Subject: Band saw for bar stock, 300 a year

Hello,

We sell machines to steel stockholders and fabricators. They need a semi-automatic band saw for metal: the operator sets the bar, and the machine clamps, cuts, returns and releases by itself.

The largest bars in their racks are 400 mm round and 400 mm square. A metre of the round bar, about a tonne, may rest on the saw. They also cut bundles 350 to 400 mm wide and 100 to 170 mm high, which must not shift. A 400 mm round in mild steel may take 30 minutes at most, square within 0.2 mm per 100 mm. Band speed must be adjustable up to 60 m/min.

Some things are fixed on site. Roller tracks stand 611 mm above the floor. The stores hold welded bands of 5000 x 41 x 1.3 mm. Power is 400 V, three phases with neutral and earth, fused at 16 A. One person must be able to change a band.

With covers shut, the saw may take 2.9 x 1.3 m of floor, and it has to pass under a 2.1 m door. Filled, it may weigh 1.8 t. It should hold at least 100 litres of coolant. It must meet EN ISO 16093.

Our works is a plate and machining shop, and we buy in castings. At this volume there is no money for press dies or permanent moulds. One fitter builds each saw with one hoist; whatever the hoist cannot reach must weigh under 25 kg. We aim for a works cost of 19,000 euros.

Please send us a proposal.

Regards,
Purchasing and Product Management

## Design

**What the largest bar asks for**

A 400 mm round has a section of 1257 cm², so 30 minutes means 42 cm²/min. The band then sinks at about 13 mm/min on average. A fast approach has to be over a hundred times quicker, so approach and cut each need their own throttle. A metre of the bar weighs 986 kg.

**Two columns or a hinge**

A hinged bow is the cheaper frame. With its pivot 500 mm from the near side of the bar, it must swing up 39° to clear a 400 mm square. The far side, 900 mm out, also sinks 1.8 times as fast as the near side. I let the frame slide on two columns, 855 mm apart, so that every tooth feeds alike.

The left column carries a long sleeve with two bronze bushes, 389 mm over their ends. Their clearance is 0.20 mm at most, which lets the frame tilt 0.05 mm in 100 mm. The right column's bushes bear only in front and behind, so the columns cannot bind.

The columns are 115 mm thick with a 75 mm bore. This saves 84 kg over solid bar (34.7 kg/m x 2.41 m) and keeps 82% of the stiffness.

**Fitting the 5000 mm band round the stock**

The wheels are 520 mm in diameter and 1681 mm apart. Wheels of 420 mm would raise the band's bending stress from 525 to 650 N/mm² (210,000 x 1.3 / D) and lengthen the saw by 57 mm. Wheels of 620 mm would take 157 mm from the run in which the band twists.

The wheel plane leans back 30°. If it stood upright, the band would have to twist 90° between wheel and cut; now it twists 60° in at least 418 mm. Leaning 60° would halve this twist, but the upper run would pass only 261 mm above the lower one and strike a 400 mm bar. At 30° it passes 451 mm above. The columns stand inside the band's loop.

Two guides turn the band upright. One arm is fixed. The other slides on a dovetail to suit the stock.

**Driving and tensioning**

A 3750 W servo motor drives through a 40:1 worm reducer. At 1710 rpm the band runs at 70 m/min. With 78% efficiency the wheel gets 650 N m, a pull of 2.5 kN at the teeth. A bevel reducer would waste less power, but the cost aim decides for the worm.

Both runs need 210 N/mm², together 22.4 kN (2 x 41 x 1.3 x 210). A cylinder of 110 mm bore and 28 mm rod gives 28.4 kN at 32 bar, which leaves room for friction in the slide. A hand lever releases it for a band change.

**One oil pump for lift, vise and clamp**

A feed screw with its own motor would control the cut well, but the frame's 6.5 kN already pushes downward. I let it sink against a throttle, which costs far less. One 80 mm cylinder lifts it with 17.6 kN at 35 bar. At 35 mm/s this takes 10.6 L/min; the pump gives 11.2 (8 cm³ x 1400 rpm) less its leakage, so the speed is to be measured. A feeler hangs 13 mm below the teeth and ends the fast approach.

The vise cylinder also has an 80 mm bore. A stroke to suit every bar would need a cylinder over 400 mm long. Instead, a pin joins the jaw to a push bar with holes 80 mm apart, and a 100 mm stroke bridges them. The teeth pull toward the fixed jaw. For bundles, a 50 mm cylinder on a bridge presses down with 6.9 kN.

**Base, tanks and cabinet**

The base is a welded box, mostly of 6 mm plate, that also forms the tanks. The left part holds 120 L of coolant under a chip pit, and the middle 55 L of oil. The cabinet hangs on the front. At the right end of the base, the wheel housing would strike it: the housing sinks to about 530 mm above the floor, and the cabinet is 760 high.

**Making 300 a year without dies**

- Plate and sheet are laser-cut, folded and welded: base and saw frame in S235, covers in DC01. Flat blanks and plain bends need no special tools; the louvres take a standard one. The frame is stress-relieved before its bushes' seats are bored in line.
- Bed, jaws, pedestal, top beam, wheels, guide arms and tensioner are sand castings from simple patterns, with 1° of draft and 4 mm of stock to machine. The bed and jaws are GJL-300. The tensioner is ductile iron.
- Shafts, columns and pins are turned from bar or thick tube. The drive shaft is 42CrMo4.
- Motors, reducer, cylinders, valves, bearings, band and switchgear are bought.

**Building it with one hoist**

The base is welded, leak-tested, milled and painted. The valve block and the pump slide in through the rear window, where no hoist reaches. The block is the heavier: 9 kg of steel and 9 kg of valves, 19 kg with fittings. The vise is built on the bench; fixed jaw, right column foot and bed are aligned, then reamed together for their dowels. Columns and lift cylinder follow. The saw frame is lowered over them, then the top beam goes on. Drive, tensioner and guides come next. The band is hung over the top beam, and its upper run drops into open gates behind the columns. Guards, covers, cabinet and wiring finish the saw.

**Check against the brief**

- Semi-automatic cycle: to be tested. Its valves and switches are drawn, but the control's program has still to be written.
- Stock of 400 mm: met for width, with the top clamp unbolted; height is to be tested. With the pin in, the jaws open 404 mm. At the top of the travel the teeth clear the bar by 22 mm and the hanging feeler by 9, but the upper switch sees its collar about 10 mm earlier. Stopped there, the feeler would hang 1 mm too low, so the control must let the frame run on for 0.3 s (10 mm at 35 mm/s). At the end of the cut the guide beam clears it by only 3 mm. Rolled bars can be further oversize, so the buyer must name the largest real size; over 403 mm high or 404 wide, beam or jaw travel must change. The feeler's slack cable hangs lower, and tall square stock pushes it aside; it must be tied up clear of the stock.
- One tonne on the saw: to be tested. With all of it on one roller, the 25 mm axle sees 145 N/mm² (4.9 kN x 45.5 mm).
- Bundles: met for size, 310 to 400 mm wide and 75 to 195 high. Grip is to be tested.
- 30 minutes: to be tested. I expect 50 to 70 cm²/min, or 18 to 25 minutes.
- Squareness: to be tested. The bushes use 0.05 of the 0.2 mm.
- Band speed: met, the servo drive adjusts it up to 70 m/min (60 asked).
- Table height and band size: met, 611 mm and 5000 x 41 x 1.3 mm.
- 16 A supply: to be tested; I expect 11 A.
- Band change by one person: to be tested.
- Floor space: met, about 2.55 x 1.15 m of the 2.9 x 1.3 m, over side tray, tension cylinder, motor and switch knob.
- Door: met, 1835 mm under 2100, with the frame down.
- Mass: to be weighed. The specified figure is 1498 kg filled; adding up the pieces gives about 1630. Both are under 1.8 t.
- Coolant: met, 120 L (at least 100 asked).
- EN ISO 16093: missed, because of the open pinch points at the side tray and over the right wall; the rest is to be tested. Covers are interlocked, and the emergency stop has two channels.
- Hand-fitted units under 25 kg: met in the base, 19 kg for the heaviest. The spindle unit (about 31 kg), the reducer (49 kg) and the tensioner go on under the leaning back plate, where a straight rope does not reach: to be tested with a C-hook.
- Works cost: not costed; the parts list has to be priced against the 19,000 euros. Gravity feed, worm reducer, a single oil pump and die-free parts serve it.

Known weak spots:

- Friction under the jaw may leave only 9 to 12 kN of grip on a 400 mm round. The vise is specified for 15 kN, so the jaw needs a longer guide, unless a sum shows that the cut needs less.
- At the lowest point, the chip trough's spout stops 9 mm above the side tray. This is a pinch point, so the tray may be cleared only with the frame raised and stopped. At the other end, the idler's housing stops 42 mm above the base's right wall (530 - 488), too little for a hand. Before release, interlocked guards must be added that keep hands from under the frame at both ends. It has still to be worked out how they enclose 426 mm of travel (286 + 140) within the floor space, yet let the wheel covers swing up and the tray be cleared. The model still lacks these guards.
- One cable conduit bends tighter than is usual for its size and needs a life test; if it fails, it must get a wider bow.
- The top clamp must be shut off by hand for stock under 310 mm wide, and unbolted for stock over 195 mm high. Whether that suits the users is still to be asked of the buyer.

design.py (build123d, millimetres) builds the pieces and their assembly, and ends with product, the parts list, where each made piece names the folder of its shop programs. Its other words: bodies: what moves as one, the first standing still; joins: how the copies of a body hold; joints: a tree, each at 0 in the pose drawn; stops: copies that meet at the end of a range; loops: pins that close a linkage; couples: gears, screws, belts and cables; followers: pushed along until they touch; cables: drawn only; order: each copy with the way it comes from, and how far; show: about six seconds of the product at work; carries: the load of its use; yearly: how many are made in a year; spec: the ratings, loads, sizes and flows of such a product; drives: what moves each axis; tools: tool points with their payload; unit: two parts of one bought reducer or screw; harnesses: wires and cables with their ends, holds and runs, cut to length; fills: oil, gas, sand, potting or vacuum in a vessel, not drawn; tolerances: datums, sizes and fits that matter, by piece. Part 1 of 12:

FILE: design.py
"""Semi-automatic double column band saw for stock to 400 x 400. The operator stands at +y; the drive is at -x."""

import functools
import math

from build123d import *


X, Y, Z = Vector(1, 0, 0), Vector(0, 1, 0), Vector(0, 0, 1)
ORIGIN = (0, 0, 0)
CUT = Mode.SUBTRACT


def about(size, middle=0):
    """The two ends of a size that is centred on middle."""
    return middle - size / 2, middle + size / 2


def grid(xs, ys, zs):
    """Every point that the given values of x, y and z make."""
    xs, ys, zs = (v if isinstance(v, (list, tuple, range)) else [v] for v in (xs, ys, zs))
    return [Vector(x, y, z) for x in xs for y in ys for z in zs]


def circle(d, count, z, start=45):
    """Points on a pitch circle about z."""
    return [Vector(d / 2, 0, z).rotate(Axis.Z, start + 360 * k / count) for k in range(count)]


def moved(points, shift):
    return [Vector(p) + Vector(shift) for p in points]


def at(point, way=Z, across=None):
    """The place of a piece whose z points along way and whose x points across."""
    return Plane(point, across or (Y if abs(way.X) > 0.9 else X), way).location


def spot(place, *point):
    """Where a point of a placed piece lies."""
    return (place * Pos(*point)).position


# ---------------------------------------------------------------- sizes

# Threads and standard parts
G14, G12 = 13.16, 20.96  # pipe threads G1/4 and G1/2
PITCH = {4: 0.7, 5: 0.8, 6: 1, 8: 1.25, 10: 1.5, 12: 1.75, 16: 2, 20: 2.5, 22: 1, 24: 1.5, 25: 1.5, 50: 1.5, 60: 2, G14: 1.337, G12: 1.814}
CLEAR = {4: 4.5, 5: 5.5, 6: 6.6, 8: 9, 10: 11, 12: 13.5, 16: 17.5, 20: 21}
CAP_HEAD = {4: (7, 3), 5: (8.5, 4), 6: (10, 5), 8: (13, 6), 10: (16, 8), 12: (18, 10), 16: (24, 14)}  # head, key
HEX_HEAD = {4: (7, 2.8), 6: (10, 4), 8: (13, 5.3), 10: (16, 6.4), 12: (18, 7.5), 16: (24, 10), 20: (30, 12.5)}  # across flats, height
NUT_H, LOCK_NUT_H = {4: 3.2, 6: 5.2, 10: 8.4, 12: 10.8, 20: 18}, {4: 5, 10: 11.4, 12: 14.4, 20: 24}
CLINCH = {4: (5.4, 7.9), 5: (6.4, 8.7)}  # self-clinching nuts: hole, body
PRESS, SEAT, SLIP = 0.03, 0.02, 0.05  # interference of press fits and of bearing seats, and clearance of slip fits
CAST_STOCK, DRAFT, CAST_R, SPOT_FACE = 4, 1, 5, 2  # castings: stock to machine, degrees of draft, radius of corners, depth of a screw's seat
EDGE_BREAK = 0.4  # chamfer on the cut edges of plate and sheet that a hand meets
GASKET_T, GASKET_SEATED, SEAL_W, SEAL_GRIP = 2, 1.7, 10, 0.3

# Base
BASE_X, REAR, FRONT, RIM, WALL = 890, -390, 310, 488, 6
FOOT, FOOT_WALL, FOOT_R, FOOT_L, FOOT_TOE = 60, 5, 8, 70, 35
FLOOR = FOOT + WALL
INNER_X, INNER_Y = BASE_X - WALL, (REAR + WALL, FRONT - WALL)
DECK, PIT, DECK_T, DECK_RIB = 450, 354, 12, 30
LIP = (400, 495)  # y and z of the splash lip's edge
TANK_X, TANK_LID = (-244, 560), 222  # oil tank
BULKHEAD_X = TANK_X[0] - WALL
COLUMN_PAD_X, COLUMN_PAD_Y, COLUMN_PAD_Z = (-486, BULKHEAD_X), (-210, 102), (338, 360)
EYE_BOSSES = grid(-512, (-345, 265), PIT - WALL) + grid(690, (-345, 265), DECK - DECK_T)  # for M16 eye bolts
EYE_SPIGOT = 25  # each boss bears under its deck and reaches up through it, so that an eye bolt's whole shank is in thread
CLEAN_OUT, CLEAN_OUT_SIZE, CLEAN_OUT_LAP, TANK_COVER_T = Vector(220, -250, TANK_LID), (130, 200), 25, 6  # behind the rear panel
CLEAN_OUT_HOLES = grid(about(CLEAN_OUT_SIZE[0] + CLEAN_OUT_LAP), (0, *about(CLEAN_OUT_SIZE[1] + CLEAN_OUT_LAP)), TANK_COVER_T)
PANEL_X, PANEL_Z, PANEL_T = 103, 329, 1.5
PANEL_HOLES = grid(about(448), about(198), PANEL_T)
PANELS = [at((PANEL_X, REAR, PANEL_Z), -Y), at((PANEL_X, FRONT, PANEL_Z), Y, -X)]
PANELS += [at((BASE_X, (REAR + FRONT) / 2, 185), X)]  # opens the bay that cables and vise hoses cross
WINDOW = (430, 186)  # behind each panel
LINTEL_L, LINTEL_W, LINTEL_H = 550, 40, 16
DECK_RIB_Y = (INNER_Y[0] + LINTEL_W, INNER_Y[1] - LINTEL_W)
LOUVRE_L, LOUVRE_W, LOUVRE_H = 110, 22, 8
LOUVRES = grid(about(170), [6 + 28.5 * k for k in range(-2, 3)], 0)
DRAINS, DRAIN_L = grid((-298, PANEL_X), REAR, 80), 16
LEVEL_GAUGES = [Vector(-672, FRONT, 278), Vector(-49, FRONT, 143)]
LEVEL_HOLES = grid(0, 14, about(76))
SCREEN_X, SCREEN_Y, SCREEN_T = (-865, -525), (-235, 265), 2
SCREEN_HOLES = grid((-855, -535), (-225, 255), PIT + SCREEN_T)
SCREEN_SLOT = (30, 3)
SCREEN_SLOTS = moved(grid(range(-120, 121, 40), range(-204, 205, 24), PIT), (sum(SCREEN_X) / 2, sum(SCREEN_Y) / 2, 0))
COOLANT_PUMP = Vector(-812, -312, PIT)
COOLANT_PUMP_HOLES = grid(about(100), about(100), 8)
COOLANT_OUTLET, CROSS_Z, CROSS_ARM = Vector(66, 0, 24), 22, 36  # the pump's G1/2 port, and the cross in it
GUN_CLIP, GUN_D, GUN_Z = Vector(-790, 281, PIT), 22, 22  # the wash gun's place, away from the brush, its barrel and the barrel's height
PIT_GLANDS = grid(BULKHEAD_X, (-335, -265), 399)
PIT_HOSE_HOLE, PIT_HOLE_D, LINE_SEAL_D = Vector(BULKHEAD_X, -170, 396), 60, 62.5
PIT_LINES, PIT_BORES = (12, 9), circle(36, 2, 0, 0)  # the lift's pipe, in line with its port, and the coolant pump's cable
OVERFLOW, OVERFLOW_SIZE, OVERFLOW_WALL = Vector(-400, -300, PIT), (100, 50, 12), 3  # back to the tank, if chips blind the screen
KERB_Y, KERB_H = (INNER_Y[0], -70), 16
RIGHT_HOLES = [Vector(TANK_X[1], -340, 385), Vector(TANK_X[1], -130, 268)]  # cables, and below them the hoses to the vise
BAY_DRAINS, BAY_DRAIN_D = grid(820, (-250, 200), FLOOR), 25  # open, so that leaked oil shows and cannot rise to the cabinet's cable hole
CABLE_SHELF_X, CABLE_SHELF_Y, CABLE_SHELF_T, CABLE_SHELF_LIP = (TANK_X[1] + WALL, 765), (-235, -45), 4, 24
LOW_SHELF = Vector(0, 330, -237)  # from the shelf over the hoses to the one at the cabinet's cable hole
HOSE_HOLE_D, SIDE_HOLE_D, CABLE_HOLE_D = 50, 60, 70
CABLE_TRAY_X, CABLE_TRAY_Y, CABLE_TRAY_Z = (-39, 371), (-381, -314), 352
SIDE_HOSE_HOLE = Vector(BASE_X, -130, 340)
TEE_BEND, TEE_BEND_R, TEE_WAY, TEE_REACH = Vector(-44, 0, 20), 20, -Y.rotate(Axis.X, -15), 50  # the swept lower leg of the vise's tees
TRAY_Y, TRAY_L, TRAY_SLOPE, TRAY_T = (-325, 225), 345, 5.5, 1.5  # the chip trough comes down 47 from its front wall
TRAY = Pos(-INNER_X, 0, RIM + 2) * Rot(0, TRAY_SLOPE, 0)
TRAY_HOLES = grid(-INNER_X + TRAY_T, (-290, 125), RIM - 20)

# Power unit
UNIT_X, UNIT_Y, UNIT_TOP = (-95, 305), (-335, 175), TANK_LID + 10
UNIT_NOTCH = (110, -105)  # leaves the clean-out free
UNIT_HOLES = grid(-80, (-322, 160), UNIT_TOP) + grid(95, -322, UNIT_TOP) + grid(290, (-90, 160), UNIT_TOP)
OIL_MOTOR = Vector(0, -75, UNIT_TOP + 80)  # middle of its flange, IEC 80 B34
OIL_MOTOR_FEET = grid(about(125), (-50, -150), -72)
OIL_PUMP_HOLES, OIL_PUMP_PORTS = circle(100, 4, 12), grid(about(44), 0, 115)  # suction G1/2, delivery G1/4
MANIFOLD, MANIFOLD_W, MANIFOLD_L, MANIFOLD_H = Vector(200, 30, UNIT_TOP), 70, 240, 70
STATIONS = grid(0, (-75, -25, 25, 75), MANIFOLD_H)  # lift, rapid descent, clamps, relief
NG6_SCREWS = [Vector(x - 21.5, 15.5 - y, 0) for x, y in ((0, 0), (40.5, -0.75), (40.5, 31.75), (0, 31))]  # ISO 4401 NG6
NG6_PORTS = {k: Vector(x - 21.5, 15.5 - y, 0) for k, (x, y) in {"P": (21.5, 25.9), "T": (21.5, 5.1), "A": (12.7, 15.5), "B": (30.2, 15.5)}.items()}
NG6_PIN, VALVE_GRIP, O_RING, O_RING_SEAT = Vector(33 - 21.5, 15.5 - 31.75, 0), 42, (9, 1.8), 1.4
GALLERIES, GALLERY_D, SERVICE_Z = {"P": Vector(-19, 0, 26), "T": Vector(19, 0, 26)}, 11.8, 52  # a spanner 42 wide goes on each end port's nut
DRILLING_D, DRILLING_SEAT = 6, (6.8, 2)  # the slanted ways to the galleries, and their spot faces, within the 7.5 of an NG6 port
MANIFOLD_HOLES = grid(0, about(220), MANIFOLD_H)
MANIFOLD_PORTS = [(gallery + Y * (s * MANIFOLD_L / 2), Y * s) for s in (1, -1) for gallery in GALLERIES.values()]
MANIFOLD_PORTS += [(Vector(s * MANIFOLD_W / 2, p.Y, SERVICE_Z), X * s) for p in STATIONS[:3] for s in (-1, 1)]
SPARE_PORT, ELBOW_PORT = 7, 8  # B of the rapid descent valve, and A of the clamps' valve
TANK_FLANGES, TANK_FLANGE_D, TANK_FLANGE_BORE = grid((-55, 90, 260), 255, TANK_LID + GASKET_SEATED), 88, 54  # strainer, return, filler
TANK_FLANGE_HOLES, FILTER_PORT = grid(0, about(72), 5), Vector(30, 0, UNIT_TOP + GALLERIES["T"].Z - TANK_FLANGES[1].Z)
PUMP_DRAIN, DIP_TUBES = Vector(0, -46, 96), [Vector(18, 275, TANK_LID), Vector(-120, -91, TANK_LID)]  # for the pump's case and the lift's rod end
TENSION_PORT, REGULATOR_L, LINE_CHECK_L = 2, 50, 40  # the pressure gallery's rear end, and the reducing and the check valve in it
SANDWICH_H, COIL_PLUG_X, PIPE_FITTING_L = 40, (42, 72), 26
CHECK_VALVE, CHECK_W, CHECK_L, CHECK_H, CHECK_PORT_Z = Vector(-203, -31, TANK_LID), 40, 90, 44, 26
CHECK_PORTS = [(Vector(0, s * CHECK_L / 2, CHECK_PORT_Z), Y * s) for s in (-1, 1)]  # lift cylinder, feed
CHECK_PORTS += [(p, X) for p in grid(CHECK_W / 2, about(40), CHECK_PORT_Z)]  # pilot, rapid descent
CHECK_HOLES = grid(-13, about(50), CHECK_H)

# Columns
COLUMN_D, COLUMN_X, HEIGHT = 115, (-386, 469), 1835
COLUMN_TOP = HEIGHT - 30
COLUMN_BORE, COLUMN_TAPS = 75, circle(95, 6, 0, 0)
COLUMN_FOOT_T, COLUMN_RECESS, COLUMN_SCREW_SEAT, FOOT_SPIGOT = 20, 3, 10.5, (120, 4)
TOP_BEAM_HOLES = [top + h for top in grid(COLUMN_X, 0, HEIGHT - 12) for h in COLUMN_TAPS[::2]]
COLUMN_SEAT = (536, 625)  # top of the pedestal, and of the bed's pad
ROUND_FOOT_HOLES, SQUARE_FOOT_HOLES = circle(138, 4, COLUMN_FOOT_T), grid(about(104), about(104), COLUMN_FOOT_T)
PEDESTAL, PEDESTAL_D, PEDESTAL_BORE, PEDESTAL_HOLES = Vector(COLUMN_X[0], 0, COLUMN_PAD_Z[1]), 160, 112, grid(about(152), about(152), 20)
PEDESTAL_H = COLUMN_SEAT[0] - PEDESTAL.Z
PEDESTAL_DOWELS, SQUARE_FOOT_DOWELS = [Vector(s * 52, s * -84, 0) for s in (1, -1)], [Vector(s * 57, s * -36, 0) for s in (1, -1)]
SOCKET_D, SOCKET_LOW, TOP_BEAM_W, TOP_BEAM_LOW, TOP_BEAM_WALL = 132, (1700, 1682), 76, 1738, 10
BUSH_D, BUSH_L, WIPER_L = 128, 50, 8
BUSH_BORE = COLUMN_D + 0.15  # as turned; pressed in, it closes to a running fit on the chromed column
BUSH_FLOAT = 1.5  # of the second column's bushes along x, as the frame closes by 0.5 under the band's pull
BUSH_GROOVES, BUSH_GROOVE_DEPTH = ((-25, -19), (-33, -17)), 1.5  # for grease, inside and outside

# Band and wheel plane. In the saw frame's own axes y (w) is the wheels' axis and z (v) runs up the back plate.
BAND_L, BAND_W, BAND_T, WHEEL_D, TOOTH = 5000, 41, 1.3, 520, 10
BAND_R = (WHEEL_D + BAND_T) / 2
BAND_Y, TEETH_Z = 165, 893
BAND_Z = TEETH_Z + BAND_W / 2
LEAN, BAND_PLANE = 30, 105
DRIVE_X = -783
IDLER_X = DRIVE_X + BAND_L / 2 - math.pi * BAND_R
UPRIGHT_X, TWIST_END = (-280, 420), 60
BOW = Pos(0, BAND_Y, BAND_Z) * Rot(LEAN, 0, 0) * Pos(0, -BAND_PLANE, BAND_R)
W, V = Y.rotate(Axis.X, LEAN), Z.rotate(Axis.X, LEAN)
DRIVE_AXIS, IDLER_AXIS = BOW * at((DRIVE_X, 0, 0), Y), BOW * at((IDLER_X, 0, 0), Y)


def bow(x, w, v):
    return spot(BOW, x, w, v)


def bow_yz(w, v):
    return tuple(bow(0, w, v))[1:]


def plate_y(z, w=0):
    """Where the back plate's rear face, or the plane w in front of it, lies at a height."""
    y, level = bow_yz(w, 0)
    return y - (z - level) * math.tan(math.radians(LEAN))


# Vise
TABLE, BED_X, BED_Y, BED_LOW, BED_TOP_T, BED_WALL = 611, (-148, 535), (-75, 158), 495, 24, 18
BED_STEP_X, BED_STEP_Y, BED_SEAT_X, BED_SEAT_Z = COLUMN_X[1] - 66, 75, 294, 526  # where the column's pad begins, and where the machined sides end
BED_RIB_X, BED_RIB_T, BED_END_T = (60, 385), 14, (36, 28)  # cross ribs and end walls
BED_ROOMS_Y = (about(96), (70, BED_Y[1] - BED_WALL + 2))  # a wall stands close under each of the jaw's ways
BED_PAD_X, BED_PAD_W, BED_PAD_Y = (-20, 352), 80, (-120, 203)
BED_HOLES, BED_DOWEL = grid(BED_PAD_X, (-99, 182), BED_LOW + 20), Vector(24, 182, 0)  # a dowel in each pad
CABLE_TRAY_HOLES = grid(BED_PAD_X, CABLE_TRAY_Y[1] + 16, DECK - DECK_T - DECK_RIB - TRAY_T)
SLOT_X, SLOT_W, SLOT_R = (-110, 400), 50, 10
VISE_Z, VISE_RANGE = 560, (-35, 65)
JAW_Y, JAW_TOP, FIXED_JAW_X, JAW_X, JAW_HEEL = (-75, 125), 834, -204, 211, 335
FIXED_JAW_HOLES, FIXED_JAW_DOWELS = grid(FIXED_JAW_X, about(76), (525, 580)), grid(BED_X[0], (0, 100), 525)
WEAR_T, WEAR_Z, WEAR_GROOVES = 10, (TABLE + 1, JAW_TOP - 2), range(-40, 41, 20)
WEAR_SIZE, WEAR_HOLES, GROOVE_D, GROOVE_DEPTH = (JAW_Y[1] - JAW_Y[0], WEAR_Z[1] - WEAR_Z[0]), grid(about(130), about(110), WEAR_T), 6, 1
WEAR_PLATES = [at((x, sum(JAW_Y) / 2, sum(WEAR_Z) / 2), X * s, Y * s) for x, s in ((BED_X[0], 1), (JAW_X, -1))]
OPENING = JAW_X - BED_X[0] - 2 * WEAR_T
TONGUE_X, KEEP_TOP, KEEP_T, KEEP_W = (231, 333), TABLE - BED_TOP_T - 0.1, 14, 80
TONGUE_W, KEEP_WAY_X, KEEP_WAY_Y = SLOT_W - 0.1, (SLOT_X[0], SLOT_X[1] + 2), about(KEEP_W + 2)
PIN_X, PIN_D, PIN_STEP, JAW_SOLE = 283, 20, 80, 640
KEEP_HOLES, TONGUE_LOW = grid(about(60, PIN_X), about(26), JAW_SOLE), KEEP_TOP + 16  # the screws go down through the jaw's sole
KEEP_ROOT_R, KEEP_EDGE, KEEP_WAY_R = 1.5, 2.5, 4  # radius at the keep plate's stem, chamfer on its flanges, radius under the bed's lips
PIN_HEAD_D, PIN_NECK, PIN_RELIEF = 32, (6, 24), 3
OILERS, OIL_GROOVE_X = grid(PIN_X, about(84), JAW_SOLE), (226, 320)
PUSH_BAR_X, PUSH_BAR_W, PUSH_BAR_H = (-62, 440), 40, 25
PUSH_BAR_WAY, VISE_BORE = (PUSH_BAR_W + 0.4, VISE_Z - PUSH_BAR_H / 2 - SLIP), 56  # width and floor of its notches in the ribs
VISE_FLANGE_T, VISE_FLANGE_HOLES = 12, grid(about(122), about(72), 0)
VISE_CYLINDER = at((BED_X[1] + VISE_FLANGE_T, 0, VISE_Z), -X, -Y)
OUTFEED_X, OUTFEED_FRONT, OUTFEED_HOLES = (-140, 290), 330, grid((-80, 75, 230), BED_Y[1] + 20, 555)
KERF_Y, KERF_Z = BAND_Y + 10, TABLE - 14  # the step into which the teeth and their guard run
BRIDGE_X, BRIDGE_Y, BRIDGE_T = (-181, 312), (-85, 63), 20
BRIDGE_TOP = JAW_TOP + BRIDGE_T
BRIDGE_HOLES, BRIDGE_STUD = grid(-164, about(90), BRIDGE_TOP), Vector(JAW_X + 14, JAW_Y[0] + 12, JAW_TOP - 0.5)
SPACER_L = 36
CLAMP_CYLINDER = at((11, sum(JAW_Y) / 2, BRIDGE_TOP), -Z)
CLAMP_FOOT_Z, CLAMP_FOOT_L, CLAMP_FOOT_W, CLAMP_FOOT_T = 691, 138, 40, 20
CLAMP_RANGE = (TABLE + 75 - CLAMP_FOOT_Z, TABLE + 195 - CLAMP_FOOT_Z)
WEAR_NOTCH = (math.ceil(math.hypot(CLAMP_FOOT_L, CLAMP_FOOT_W)) + 8, 32)  # passes the raised clamp foot, however it is turned
JAW_NOTCH_Y, JAW_NOTCH_Z = about(WEAR_NOTCH[0], CLAMP_CYLINDER.position.Y), WEAR_Z[1] - WEAR_NOTCH[1]
CROSS_GAUGE_PORT, CROSS_TAIL = Vector(11, -34, 20), Vector(0, -74, 20)  # on the fitting at the vise cylinder's blind end
PRESSURE_SWITCH, PRESSURE_SWITCH_FOOT, PRESSURE_SWITCH_HOLES = Vector(842, 190, DECK + DECK_T), (44, 80), grid(0, about(64), 5)
PRESSURE_SOCKET = Vector(18, -34, 36)

# Infeed rollers and length stop
ROLLER_D, ROLLER_L, ROLLER_X, ROLLER_Y, COLLAR_L, CHEEK_T = 60, 392, 64, (-165, -325), 32, 12
ROLLER_SPAN, ROLLER_BORE, AXLE_SLOT, ROLLER_WASHER = ROLLER_L + 2 * COLLAR_L, 45, 25.2, (10.5, 30, 2.5)
ROLLER_AXLE_L = ROLLER_SPAN + 2 * CHEEK_T  # flush with the cheeks, so that each washer lies on both
ROLLERS = [at((ROLLER_X, y, TABLE - ROLLER_D / 2), X) for y in ROLLER_Y]
ROLLER_BACK_HOLES = grid(about(300, ROLLER_X), BED_Y[0] - CHEEK_T, (545, 574))
STOP_ROD, STOP_ROD_D, STOP_ROD_Y = Vector(-208, JAW_Y[1] + 2, 582), 28, (225, 565)
STOP_RELIEF = (16.4, 5)  # behind the rod's M20 stud
STOP_Y, STOP_HUB_L, STOP_ARM_T, STOP_TIP = 320, 45, 12, (180, 108)
STOP = Pos(STOP_ROD.X, STOP_Y, STOP_ROD.Z)
STOP_HOLES = [Vector(STOP_TIP[0], 0, STOP_TIP[1]) - X.rotate(Axis.Y, -12.5) * back for back in (0, 60)]

# Cylinders: bore, rod, square of the caps, length over the caps, length of a cap, length of the piston
LIFT_SIZE, VISE_SIZE = (80, 28, 102, 549, 40, 35), (80, 28, 100, 176, 26, 20)
CLAMP_SIZE, TENSION_SIZE = (50, 20, 72, 216, 28, 30), (110, 28, 120, 160, 34, 42)
ROD_FLATS = {20: 17, 28: 24}  # for a spanner
CLAMP_TAPS, TENSION_TAPS = grid(about(50), about(50), 0), grid(about(72), about(72), 0)
LIFT_RANGE = (TABLE - 4 - TEETH_Z, 140)
LIFT_X, LIFT_Y, LIFT_FLANGE_T = -358, -152, 16
LIFT_TOP = COLUMN_PAD_Z[1] + LIFT_FLANGE_T + LIFT_SIZE[3]
LIFT_CYLINDER = Pos(LIFT_X, LIFT_Y, LIFT_TOP)
LIFT_FLANGE_HOLES = grid(about(128), about(70), -LIFT_SIZE[3])
LIFT_DRAIN_HOLE, LIFT_DRAIN_HOLE_D = Vector(BULKHEAD_X, -91, 401), 18  # the rod end's hose comes to it between cylinder and pedestal
SWITCH_PLATE_T, SWITCH_PLATE_TAPS, SWITCH_SETTING = 6, grid((-20, 14), -LIFT_SIZE[2] / 2, -30), 20
SWITCH_PLATE_Y = LIFT_Y - LIFT_SIZE[2] / 2 - SWITCH_PLATE_T
SWITCH_HOLES = grid((-30, -55), 0, 20)  # from the sensing face
DEPTH_SWITCH, TOP_SWITCH = at((-302, SWITCH_PLATE_Y, 908), -Y, Z), at((-421, SWITCH_PLATE_Y, 840), -Y, -X)
DEPTH_FACE = Vector(-12, -19, 10)  # the depth switch's sensing face, on its side
DEPTH_LEAD = 5  # it switches this far before the flag's edge reaches the middle of that face
TRIP_ROD, TRIP_Z = Vector(-440, SWITCH_PLATE_Y - 10, 0), 700
TRIP_RELIEF = (7.7, 3)  # under the rod's M10 stud

# Saw frame
PLATE_T, FRAME_TOP, FRAME_LOW, SHOULDER = 15, 465, -308, 186
BEAM_W, BEAM_H, THROAT_X = 80, 140, (-255, 314)
BEAM_LOW = FRAME_TOP - BEAM_H
SLEEVE, SLEEVE_Z, SLEEVE_END = 180, (900, 1305), 60
SLEEVE_X = about(SLEEVE, COLUMN_X[0])
LEFT_CHEEK_X, RIGHT_CHEEK_X = (SLEEVE_X[1], SLEEVE_X[1] + PLATE_T), (570, 570 + PLATE_T)
SLIDE_Z = (1075, 1168, 1183, 1260)  # block, shelf and collar on the right column
GUIDE_BEAM_Y, GUIDE_BEAM_Z = (85, 110), (1300, 1490)  # passes over stock of 400 at the end of the cut
TIE_T = 8  # the plate that ties the guide beam to the back plate
TIE_Z = (GUIDE_BEAM_Z[0], GUIDE_BEAM_Z[0] + TIE_T)
TIE_WINDOW = ((-42, 150), about(100, CLAMP_CYLINDER.position.Y))  # comes down over the top clamp
TIE_HOLES, TIE_HOLE_D = grid((-215, 350), 45, TIE_Z[0]), 32  # for coolant hose and lamp cable
RIB_T, INNER_WALL_T, IDLER_RIB_V, DRIVE_RIB_V = 12, 6, 185, 233
SLEEVE_SHELF_Z = (TIE_Z[0] - TIE_T, TIE_Z[0])
WALL_X = {"drive": SLEEVE_X[0] - INNER_WALL_T, "idler": RIGHT_CHEEK_X[1] + INNER_WALL_T}  # the inner walls' faces toward the wheels
GATE_W, GATE_V = (71, 125), (BAND_R - 12, BAND_R + 7)  # the upper run lifts straight up out of a gate in each, behind the columns
LOWER_SLOTS = {"drive": [(78, -279), (78, -271), (118, -243)], "idler": [(80, -298), (80, -271), (118, -243), (134, -226)]}  # w and v
SHUTTER_TONGUES = {"drive": [(84, -283), (132, -252), (132, -237)], "idler": [(132, -302), (167, -241), (134, -222)]}  # close them up to band and guard
CORNER_LEG, CORNER_TIP, CORNER_T = 100, 10, 3
WHEEL_RIB_L, WHEEL_RIB_H, WHEEL_RIB_T = 560, 60, 20
WHEEL_RIBS = grid((WALL_X["drive"] - WHEEL_RIB_L, WALL_X["idler"]), PLATE_T, about(330))
BRACKET_Y, BRACKET_Z = -228, (1222, 1247)
DEPTH_FLAG_T, DEPTH_FLAG_LOW = 3, spot(DEPTH_SWITCH, DEPTH_FACE).Z + DEPTH_LEAD - LIFT_RANGE[0] - 1  # trips with the teeth 3 under the table
DEPTH_FLAG_HOLES = grid(LEFT_CHEEK_X[1] + DEPTH_FLAG_T, (BRACKET_Y + 11, BRACKET_Y + 33), sum(BRACKET_Z) / 2)
ROD_SEAT, ROD_POCKET, ROD_COLLAR = Vector(LIFT_X, LIFT_Y, BRACKET_Z[0]), (46, 13), (42, 10)  # the lift rod's end floats in a pocket
ROD_KEEPER_T, ROD_KEEPER_HOLES = 4, grid(about(66), 0, 0)
GLAND_PLATE_T, FRAME_GLANDS = 6, grid((-448, -342), -275, BRACKET_Z[0])
GUARD_Y, GUARD_T = -150, 2
GUARD_HOLES = grid(about(278, 16), GUARD_Y - GUARD_T, 1357)
NIPPLES = [at((COLUMN_X[1], -70, z), -Y) for z in (1198, 1222)] + [at((SLEEVE_X[1], 0, SLEEVE_Z[0] + 30), X), at((COLUMN_X[0], SLEEVE / 2, SLEEVE_Z[1] - 30), Y)]
CLIP_HOLES, CLIP_TURNS, CLIP_BORE = grid((-460, 122, 564), 0, 452), (40, 0, -22), Vector(0, -24, 18)
DISTRIBUTOR, DISTRIBUTOR_HOLES = Vector(-635, -62, DRIVE_RIB_V), grid(about(22), 8, 20)
TROUGH_X, TROUGH_Y, TROUGH_Z, SPOUT = (-1060, -525), (72, 174), 805, Vector(-922, 100, 0)
TROUGH_LIP = 850  # 7 under the cover's floor, so that no finger passes
TROUGH_HOLES = grid((-1000, -795, -590), -GUARD_T, -240)

# Wheel housings, from the top inner corner round the outside; the third number is a radius
IDLER_EDGE = [(RIGHT_CHEEK_X[1] + 1, FRAME_TOP), (1172, FRAME_TOP, 66), (1172, -207), (1054, FRAME_LOW), (RIGHT_CHEEK_X[1] + 1, FRAME_LOW)]
DRIVE_EDGE = [(SLEEVE_X[0] - 1, FRAME_TOP), (-1060, FRAME_TOP, 42), (-1060, -205), (-975, FRAME_LOW), (SLEEVE_X[0] - 1, FRAME_LOW)]
COVER_GAP, COVER_T, COVER_DEPTH, COVER_OPEN = 4, 1.5, 181, 85
CHIP_GAP_X, CHIP_GAP_W = (DRIVE_EDGE[3][0] + 15, TROUGH_X[1] + 3), 55
RUN_COVER_Y, RUN_COVER_HOLES = -66, grid((-450, -150, 200, 555), PLATE_T + BEAM_W + COVER_T, BEAM_LOW + 36)
HANDLE_L, HANDLE_H, HANDLE_W, HANDLE_T = 150, 36, 22, 14
HANDLES = {side: at((x, 125, FRAME_LOW - COVER_GAP - COVER_T), -Z) for side, x in (("idler", 790), ("drive", -740))}
HANDLE_HOLES = grid(about(HANDLE_L), 0, 0)
HINGE_W, HINGE_V, HINGE_L = -7, 470, 118
HINGE_HOLES, HINGE_WASHER = grid((16, 45), 4, -29), (8.4, 16, 1.6)
HINGES = {"idler": ((710, -1), (986, 1)), "drive": ((-885, -1), (-596, 1))}  # middle, and the side of the fixed leaf
STRUT_X, STRUT_LUG_T, STRUT_EDGE = {"idler": 740, "drive": -620}, 10, 14  # each in line with a hinge
STRUT_PINS = (Vector(0, 35, 190), Vector(0, 42, 400))  # on frame and cover: the spring lifts at every angle, and about balances the cover
STRUT_WAY, STRUT_RANGE = (STRUT_PINS[1] - STRUT_PINS[0]).normalized(), (-5, 115)
BUFFER_L, BUFFER_T, SHUTTER_GAP, SHUTTER_RIB, SHUTTER_LAP = 400, 2, 2, 20, 7
CHAMFER = Vector(IDLER_EDGE[2][0] - IDLER_EDGE[3][0], 0, IDLER_EDGE[2][1] - FRAME_LOW)
LATCHES = {"idler": at(Vector(IDLER_EDGE[3][0], 0, FRAME_LOW) + CHAMFER / 2, -Y, -CHAMFER.normalized()), "drive": at((DRIVE_EDGE[2][0], 0, -105), -Y, Z)}
LATCH_HOLES, LATCH_PIVOT = grid(0, (-18, -36), 3), Vector(0, 14, 8)
INTERLOCKS = {"idler": at((IDLER_EDGE[2][0], 0, 250), -Y, X), "drive": at((DRIVE_EDGE[2][0], 0, 110), -Y, -X)}
COVER_TONGUE_X, COVER_TONGUE_T = COVER_GAP + COVER_T, 2  # the tongue that each cover pushes into its safety switch
INTERLOCK_HOLES, COVER_TONGUE_HOLES = grid((-18, -44), 0, 22), grid(COVER_GAP, about(20), -26)

# Drive, along w
HOUSING_W, SPINDLE_BEARING = (-32, 64), (60, 110, 29.75)  # over both taper roller bearings 32212
HOUSING_NOSE, HOUSING_BORE, HOUSING_FLANGE, HOUSING_SPIGOT, SPINDLE_SEAL_D = 76, 98, 300, (180 - SLIP, 4), 80
HOUSING_NIPPLE, LOCKNUT_H = Vector(0, 75, 24), 13
HOUSING_D, HOUSING_HOLES, REDUCER_HOLES = 150, circle(205, 6, 0, 0), circle(255, 4, HOUSING_W[0])
REDUCER_W, WORM_X, MOTOR_V, REDUCER_RATIO = -172, -130, 165, 40
REDUCER, REDUCER_HUB_L = BOW * Pos(DRIVE_X, REDUCER_W, 0), 170
MOTOR = REDUCER * Pos(WORM_X, 0, MOTOR_V)
REDUCER_REAR, REDUCER_TOP, REDUCER_HUB_D, REDUCER_SEAL = at(ORIGIN, -Y), 126, 65, (95, 74)  # the diameter and floor of the seal's seat
REDUCER_COVER_SCREWS, REDUCER_PLUG = circle(246, 8, 70, 22.5), Vector(-150, 62, 74)  # on the rear face
MOTOR_HOLES, INPUT_FLANGE_T, MOTOR_L = circle(265, 4, 16), 14, 338  # IEC 132 B5
MOTOR_FLATS, SPARE_FLANGE_HOLES = 246, [h.rotate(Axis.Z, 45) for h in MOTOR_HOLES]  # the flats of its flange leave four holes of the gearbox's free
MOTOR_BODY, MOTOR_COWL, COWL_LOW = (200, 32), (216, 26), 190  # across the flats, and the corners' cut
TERMINAL_BOX_W, TERMINAL_BOX_V = 162, (132, 274)
MOTOR_SOCKETS = grid(TERMINAL_BOX_W / 2, -122, (163, 200, 250))  # spare, power, encoder
GRILLE_T, GRILLE_SCREWS = 2.5, circle(232, 4, MOTOR_L + 4)
HUB_W, TREAD_W, WHEEL_FRONT = (78, 162), 92, 135
HUB_D, PULLER_HOLES = 125, circle(98, 2, HUB_W[1], 90)
WHEEL_WEB, WHEEL_FLANGE, WHEEL_BORE = (108, 120), (WHEEL_D / 2 + 5, BAND_PLANE + BAND_W / 2 + 0.1), 70  # the flange's radius and its face

# Tensioner, along x, w and v
TENSION_RANGE, TENSION_W, TENSION_X = (-36, 10), -72, 1140  # 0 is an unstretched band of 5000; tension takes up 3.3, and the piston bottoms at 10
TENSION_CYLINDER = BOW * at((TENSION_X, TENSION_W, 0), -X, Z)
WAY_W, SLIDE_T, SLIDE_V, SLIDE_X, GIB_X, GIB_T = -20, 16, 74, (800, 1058), (752, 1060), 26
GIB_V, SLIDE_LAND, TENSION_WALL, WALL_SEAT, JACK_RELIEF = (60, 106), 57, 22, 92, (21.7, 4)
LUG_L, LUG_SEAT = 56, (36, -50)  # the slide's lug, in which the rod finds its own line; width and floor of the nut's seat
HAUNCH_L, HAUNCH_H = 130, 38  # of the base's two ears
GIB_HOLES = grid(range(771, 1042, 90), WAY_W - GIB_T, 93)
JACKS, JACK_L = [Vector(716, 0, 0), Vector(1050, 0, 135), Vector(1050, 0, -135)], 52
THRUST_PIN, THRUST_PIN_D, THRUST_PIN_W = Vector(995, 0, 0), 40, (-16, PLATE_T + 6)  # passes the band's pull from the base into the back plate
GIB_NIPPLE = Vector(sum(GIB_X) / 2, WAY_W - GIB_T, SLIDE_V - 6)
IDLER_HUB_W, IDLER_BEARING, AXLE_D = (55, 140), (50, 90, 24.75), 60  # over both taper roller bearings 32210
RACE_ANGLE = 15  # of the taper roller bearings, which stand back to back
IDLER_NOSE, IDLER_SEAL_D, IDLER_BORE, AXLE_HEAD = IDLER_HUB_W[0] - SEAL_W - 2, 58, 80, (70, -72)
HUB_CAP_HOLES, HUB_CAP_H, HUB_CAP_ROOM = circle(110, 3, IDLER_HUB_W[1] + 6, 30), 23, (82, 17)
AXLE_THREAD, AXLE_SEAT = (IDLER_HUB_W[1] + 15, IDLER_HUB_W[1] - 2), IDLER_BEARING[0] - SEAT  # M50 x 1.5 6g, and g6
GAUGE_PORT = Vector(11, 0, 46)
BREAK_SENSOR, BREAK_SENSOR_REACH, BREAK_SENSOR_TAIL, SENSOR_PITCH = Vector(720, 0, 112), 92, 36, 1  # M12 x 1 to IEC 60947-5-2
VALVE, VALVE_PORTS, VALVE_HOLES = Vector(882, -305, 1397), circle(44, 4, -56, 0), circle(84, 4, 12)
VALVE_BRACKET_T = 6
VALVE_BRACKET_HOLES = grid(about(90, VALVE.X), -VALVE_BRACKET_T, 312)

# Band guides
RAIL_X, RAIL_Y, RAIL_Z, RAIL_LAND = (-280, 560), (GUIDE_BEAM_Y[1], 135), (1305, 1435), 2.5
RAIL_HOLES = grid(range(-240, 521, 190), RAIL_Y[1], (1338, 1402))
RULE_X, RULE_Z, RULE_SEAT, RULE_T = (-20, 400), (1358, 1382), 1.2, 1
ARM_X = {1: 376, -1: -235}  # the movable arm, and the fixed one
ARM_OUT, ARM_IN, ARM_LOW, ARM_T, KNOB_Z, HEEL_Z, HOOK_Y = 32, -80, 972, 60, 1286, 1259, RAIL_Y[0] + 3
KNOB_X, HEEL_H, WEDGE_W, WEDGE_LOW = (ARM_OUT + ARM_IN) / 2, 4, 110, HEEL_Z - 12
HEEL_SHOULDER, HEEL_HOLE, HEEL_SEAT = 16, 8.5, (16, 7.5)  # the shoulder screw's length, its hole, and the counterbore that leaves its head 1.5 free
SHANK_D, SHANK_L, SHANK_SCREW_Z, TAP_SEAT = 30, 52, (986, 1006), Vector(-30, BAND_Y, 1034)
ARM_POCKET_DEPTH, HEIGHT_SCREW_L = 48, 35  # the screw in the pocket sets the head's height and takes the feed's thrust
TAP_AXIS = 17  # from a coolant tap's seat to its bore
BRANCH_PORT, NOZZLE_LINKS = Vector(0, -16, TAP_AXIS), 10
HEAD_X, HEAD_W, HEAD_LOW, PAD_X, PAD_T = (-29, 39), 64, 7 - BAND_W / 2, -14, 14
PAD_Y = BAND_T / 2 + SLIP
GUIDE_BEARING, ROLLER_BEARING = (10, 26, 8), (25, 52, 15)  # 6000 and 6205, sealed on both sides
GUIDE_ROLLERS = grid(22, about(GUIDE_BEARING[1] + 2 * PAD_Y), 0)
ECCENTRIC, ROLLER_ROOF, PIN_SHANK, ROLLER_PIN_HEAD = 0.75, 20, (8, 14), (14, 3)
GUIDE_BEARING_Z = (-10, 10)  # two on each pin, over 28 of the band's width
ROLLER_SPACER_Z = GUIDE_BEARING_Z[0] + GUIDE_BEARING[2]
PIN_SCREWS = moved(GUIDE_ROLLERS, (ECCENTRIC + (PIN_SHANK[0] - PRESS) / 2 + 12, 0, ROLLER_ROOF + PIN_SHANK[1] / 2))
PAD_Z, PAD_TRAVEL, ADJUSTER_L, ADJUSTER_HEAD, ADJUSTER_RELIEF = 3, 2, 21, (17, 5), (13.4, 3)  # the front pad's hollow screw
PAD_ROOM, ROLLER_ROOM, BAND_SLOT = (4, 2 * (PAD_Y + PAD_T) + PAD_TRAVEL, 5), (7.5, 57, 6), (4, BAND_W / 2 + 2)  # wall, width, corner; width, roof
HEADS = {hand: at((x, BAND_Y, BAND_Z), Z, X * hand) for hand, x in ARM_X.items()}
RED_GUARD_X, RED_GUARD_Z, RED_GUARD_TOP, RED_GUARD_FLANGE = (-14, 22), 34, 44, 22
RED_GUARD_L = {1: 520, -1: 130}  # the long one runs on into the idler's housing, as far as its arm can draw it out
RED_GUARD_GAP = {1: 6, -1: 0}  # from the head, so that it passes in front of the wheel
GUARD_SPACER_END = 130  # the spacer runs on behind the long guard's folded part
RED_GUARD_LIP, RED_GUARD_LOW = (7, -5), -26  # each turns in under the teeth
FEELER_X, FEELER_W, FEELER_Y, FEELER_LEAD, FEELER_FOOT_W, FEELER_FOOT_H = -72, 45, (141, 149), 13, 128, 64
FEELER_TOE, FEELER_TOE_H = 94, 12  # meets a 400 round 4 below its crown
FEELER_LOW = TEETH_Z - FEELER_LEAD
FEELER_GUIDE_X, FEELER_GUIDE_Z, FEELER_CAP_Y = about(96, FEELER_X), (1367, 1497), (149.3, 155.3)
FEELER_WAY = (FEELER_W + 0.4, FEELER_Y[0] - 0.2)  # width and floor
FEELER_GUIDE_HOLES, FEELER_CAP_HOLES = (grid(about(72, FEELER_X), FEELER_CAP_Y[1], z) for z in ((1380, 1420), 1484))
FEELER_FOOT_HOLES = grid(about(26, FEELER_X), FEELER_Y[1], FEELER_LOW + 54)
FLAG_W, FLAG_L = 20, 28
FEELER_STOP = Vector(FEELER_X, FEELER_Y[1], FEELER_GUIDE_Z[1] + FLAG_W / 2)
FEELER_SWITCH = at((FEELER_X, FEELER_CAP_Y[1], FEELER_GUIDE_Z[1] - 2), Y, Z)
ARM_ROOM = (FEELER_X + FEELER_TOE + 2, ARM_X[1] + ARM_OUT)  # the movable arm stops short of the rising feeler's foot
ARM_STOPS = grid([x + side * CAP_HEAD[8][0] / 2 for x, side in zip(ARM_ROOM, (-1, 1))], RAIL_Y[1], 1402)
BRUSH, BRUSH_D, BRUSH_BRACKET_T, BRUSH_SEAT = at((-395, 158, 856), -X), 80, 10, 16
BRUSH_BITE = 2  # how far its wires reach into the gullets
BRUSH_HOLES = grid(about(38), 0, 0)
BRUSH_LUG_X, BRUSH_LUG_Z = (BRUSH.position.X, BRUSH.position.X + RIB_T), (910, 1015)
BRUSH_SCREWS, BRUSH_SETTING = grid(BRUSH_LUG_X[1], 108, (965, 987)), (-35, 8)  # down to free the band, up as the brush wears
BRUSH_GUARD_X, BRUSH_GUARD_Y = (SLEEVE_X[0] + 2, -440, ARM_X[-1] - RED_GUARD_L[-1] - 2), (127, BRUSH.position.Y + BRUSH_D / 2 + 5)
BRUSH_GUARD_T, BRUSH_GUARD_Z = 3, (798, 890, 960)  # under the brush, under the teeth, over the band
BRUSH_BACK = [(SLEEVE / 2 + 1, 897), (107, 867), (107, 808)]  # y and z of the wall behind the brush, 25 clear of the pedestal
BRUSH_TAP, BRUSH_JET = Vector(BRUSH_GUARD_X[1] - GUARD_T, 129, 820), Z.rotate(Axis.X, -20)  # outside the guard
BRUSH_GUARD_HOLES = grid(sum(BRUSH_LUG_X) / 2, BRUSH_GUARD_Y[0] + BRUSH_GUARD_T, (982, 1003))
LAMP = Vector(5, sum(GUIDE_BEAM_Y) / 2, GUIDE_BEAM_Z[1])

# Control cabinet
CAB_X, CAB_FRONT, CAB_Z, CAB_T, DESK_SLOPE = (485, 1075), 545, (64, 760), 2, 10
CAB_MID = sum(CAB_X) / 2
HOOD = Pos(CAB_MID, FRONT + 6, CAB_Z[1]) * Rot(-DESK_SLOPE, 0, 0) * Pos(0, 0, CAB_T)
DESK = HOOD * Pos(0, 0, GASKET_SEATED)
DESK_EDGE, DESK_HOLES = (about(580), about(206, 115)), grid((0, *about(560)), about(186, 115), CAB_T)
DESK_WINDOWS = (((-178, 270), (32, 198)), ((-270, -195), (32, 155)))  # over the switchgear, and over the feed valve
VALVE_ROOM = [(CAB_X[0] + CAB_T, 302), (542, 302), (542, 676), (594, 676), (594, CAB_Z[1] + 5)]  # parts oil from switchgear, and drains by the hoses' hole
VALVE_ROOM_Y, DESK_HOSE_HOLE, DESK_HOLE_D = (FRONT + CAB_T, 475), Vector(514, FRONT, 330), 40
CAB_HOLES, CAB_CABLE_HOLE = grid((600, 850), FRONT + CAB_T, (110, 420)), Vector(725, FRONT, 130)
DOOR_Y, DOOR_Z = (CAB_FRONT + 2, CAB_FRONT + 20), (66, 650)
DOORWAY_X, DOORWAY_Z, DOOR_SEAL_W, DOOR_SEAL_T = about(560, CAB_MID), (88, 638), 10, 6
LOOP_CLAMPS = {"base": at((CAB_X[1] - CAB_T, 440, 100), -X, Z), "door": at((1020, DOOR_Y[1] - CAB_T, 480), -Y, -X)}

LOOP_BORE, LOOP_BORE_D, DOOR_LOOM_Z = Vector(0, 0, 16), 22, 530  # for the door's conduit, and its wires' way across the door
DOOR_HINGES = grid(CAB_X[1] + 7, CAB_FRONT + 1, (170, 550))
LOCK, ISOLATOR = at((520, DOOR_Y[1], 385), Y), at((582, DOOR_Y[1], 385), Y)
CAM_W, CAM_RAMP = 22, (2.4, 20)  # height and angle of the lock cam's ramps
ISOLATOR_HOLES, ISOLATOR_H, ISOLATOR_POLES = grid(0, about(58), 0), 72, grid((-16, 0, 16), 0, -40)
GREEN_BUTTONS, RED_BUTTON = grid((-50, 0, 50), 70, CAB_T), Vector(-50, 150, CAB_T)
SELECTORS = grid((0, 50), 150, CAB_T) + grid((-155, -108), (70, 150), CAB_T)
STOP_BUTTON, FEED_VALVE, DISPLAY = Vector(112, 130, CAB_T), Vector(-228, 110, CAB_T), Vector(210, 120, CAB_T)
DESK_LOOM_Y, DESK_TERMINAL_Z = 103, -30  # the loom runs between the two rows of controls, whose terminals face it
FEED, FEED_PORTS = DESK * Pos(FEED_VALVE), grid(-28, about(22), -46)
GEAR_Y, GEAR_T = FRONT + 24, 3  # face of the mounting plate
GEAR_X, GEAR_Z = (546, 1058), (172, 674)
GEAR_HOLES = grid((588, 1043), GEAR_Y, (190, 624))
DIN_X, DIN_L = 738, 320
DIN_RAILS, DIN_HOLES = grid(DIN_X, GEAR_Y, (567, 387, 230)), grid(about(DIN_L - 16), 1, 0)
DUCTS, DUCT_W, DUCT_H, DUCT_WALL = grid(DIN_X, GEAR_Y, (657, 477, 297)), 30, 50, 1.5  # one over each rail
DUCT_SLOT, DUCT_PITCH, UPRIGHT_L = 12, 20, DUCTS[0].Z - DUCTS[-1].Z + DUCT_W
DUCT_SLOTS = range((DUCT_PITCH - DIN_L) // 2, DIN_L // 2, DUCT_PITCH)
UPRIGHTS = [Pos(DUCTS[1] + X * (side * (DIN_L + DUCT_W + 2) / 2)) * Rot(0, -90 * side, 0) for side in (-1, 1)]  # 24 V, and 400 V
SERVO_DRIVE, SERVO_DRIVE_H, SERVO_DRIVE_HOLES = Vector(995, GEAR_Y, 450), 246, grid(about(90), 4, about(266))
DRIVE_OUT, DRIVE_IN = grid(-30, 66, about(SERVO_DRIVE_H))  # four screw terminals each
DRIVE_ENCODER, DRIVE_CONTROL = grid(30, 106, about(SERVO_DRIVE_H + 12))  # sockets: D-sub 15, and 8 poles at 3.81
D_SUB_SHELL, DESK_SOCKET = (24.6, 7.9), Vector(-30, 81, 0)  # D-sub 15 to IEC 60807-3, simplified; on the controller's front
DRIVE_POLES, SCREEN_CLAMP = grid((-15, -5, 5, 15), 0, 0), DRIVE_OUT - Z * 75
EARTH_BAR, EARTH_BAR_H, EARTH_HOLES = Vector(972, GEAR_Y, 235), 12, grid(about(100), 2, 0)
EARTH_WAYS = grid([7 * (k - 5.5) for k in range(12)], 6, 0)
GEAR_NUTS = {4: [spot(place, h) for place in (*map(Pos, DIN_RAILS + DUCTS), *UPRIGHTS) for h in DIN_HOLES] + moved(EARTH_HOLES, EARTH_BAR),
    5: moved(SERVO_DRIVE_HOLES, SERVO_DRIVE)}
EARTH_STUDS = {  # body, place, direction, and the way that the lead leaves; they are masked for painting
    "Right bulkhead": ("base", (TANK_X[1] + WALL, 20, 190), X, -Z),
    "Gland plate": ("frame", (-470, -220, BRACKET_Z[0] + GLAND_PLATE_T), Z, -Y),
    "Cabinet shell": ("base", (1030, FRONT + CAB_T, 140), Y, -X),
    "Cabinet door": ("door", (880, DOOR_Y[1] - CAB_T, 470), -Y, Z),
}
EARTH_STACK = (3, 4, 4.7)  # on a stud: where ring terminal, toothed washer and nut begin
MAINS_GLAND = Vector(950, FRONT, 120)  # in the cabinet's back, beside the base
CAB_FAN, CAB_VENT = Vector(930, 450, CAB_Z[0] + CAB_T), Vector(620, 450, CAB_Z[0] + CAB_T)
FAN_HOLES = grid(about(105), about(105), 25)
DEVICES = {  # article, rail, middles along x, width, height, depth, grams
    "Main breaker": ("circuit breaker 3-pole 400 V 16 A", 0, (870,), 54, 82, 70, 330),
    "Pump breaker": ("motor protection breaker 3-pole 400 V", 0, (819, 773), 45, 90, 78, 280),
    "Control breaker": ("circuit breaker 1-pole 230 V 4 A", 0, (721, 740), 18, 82, 70, 110),
    "Fuse block": ("fuse terminals 4-way 24 V 4 A, inputs bridged", 0, (612,), 25, 72, 56, 70),
    "Power supply": ("power supply 230 V to 24 V 180 W", 0, (668,), 75, 115, 125, 850),
    "Contactor": ("contactor 3-pole 400 V 18 A, coil 24 V, with mirror contact", 1, (873, 827, 781), 45, 78, 88, 380),
    "Safety relay": ("safety relay 24 V two-channel", 1, (717, 741), 22.5, 99, 112, 190),
    "Controller": ("programmable controller 24 V, 16 inputs 12 outputs, 3 analogue channels", 1, (642,), 125, 90, 75, 450),
    "Terminal strip": ("terminal strip 40-way 400 V 24 A, with jumper bars", 2, (680,), 200, 48, 42, 350),
    "Mains terminals": ("terminal block 18-way 400 V 32 A", 2, (843,), 108, 48, 42, 200),
}
REAR_ROW, FRONT_ROW = 20, 42  # from the mounting plate to a device's rows of terminals
TERMINALS = {  # the marks in each row, on a device's top (1) and bottom (-1)
    "Main breaker": {(1, REAR_ROW): "1 3 5", (-1, REAR_ROW): "2 4 6"},
    "Pump breaker": {(1, REAR_ROW): "1 3 5", (-1, REAR_ROW): "2 4 6"},
    "Control breaker": {(1, REAR_ROW): "1", (-1, REAR_ROW): "2"},
    "Fuse block": {(1, REAR_ROW): "1 3 5 7", (-1, REAR_ROW): "2 4 6 8"},
    "Power supply": {(1, REAR_ROW): "PE N L", (-1, FRONT_ROW): "24V 0V"},
    "Contactor": {(1, REAR_ROW): "1 3 5", (1, FRONT_ROW): "A1 21", (-1, REAR_ROW): "2 4 6", (-1, FRONT_ROW): "A2 22"},
    "Safety relay": {(1, REAR_ROW): "A1 13 23 33", (1, FRONT_ROW): "S11 S12 S21 S22", (-1, REAR_ROW): "A2 14 24 34", (-1, FRONT_ROW): "S33 S34"},
    "Controller": {(1, FRONT_ROW): "24V 0V I1 I2 I3 I4 I5 I6 I7 AQ AM", (-1, FRONT_ROW): "C1 Q1 Q2 Q3 Q4 Q5 Q6 C2 Q7 Q8 Q9 Q10 C3 Q11 C4 Q12"},
    **{name: {(side, REAR_ROW): " ".join(str(k + 1) for k in range(ways)) for side in (1, -1)} for name, ways in (("Terminal strip", 40), ("Mains terminals", 18))},
}

# What holds the wiring
MOTOR_CABLE_D, PUMP_CABLE_D, COIL_CABLE_D, MAINS_CORD_D, CONDUIT_D, CONDUIT_SEAT = 13.5, PIT_LINES[1], 5.6, 14, 48, 10
BOX_WALL = 3
TERMINAL_BOXES = {  # in the unit's own axes: the gland's root, its way, size and length, the cable, the terminals' row, and the room's length, width and depth
    "band motor": (MOTOR_SOCKETS[1], X, 28, 30, MOTOR_CABLE_D, Z, (80, 24, 70)),
    "oil motor": (Vector(98, -140, 0), -Y, 22, 22, PUMP_CABLE_D, Z, (60, 36, 60)),
    "coolant pump": (Vector(59, 22, 64), Y, 19, 20, PUMP_CABLE_D, Z, (34, 20, 32)),
    **{side: (Vector(side * COIL_PLUG_X[0], 0, 58), X * -side, 13, 12, COIL_CABLE_D, Y, (22, 18, 22)) for side in (-1, 1)},  # a valve's two plugs
}
TIE_MOUNT_L, TIE_MOUNT_H, TIE_MOUNT_T, TIE_MOUNT_EYE = 12, 6, 1.5, 13
RIB_SLOPE = math.degrees(math.atan(85 / 115))  # of the upright rib's top edge
SHELF_PITCH, TRAY_PITCH, FRAME_PITCH, PIT_PITCH, PIT_WAY = 150, 115, 145, 115, X.rotate(Axis.Z, 6)
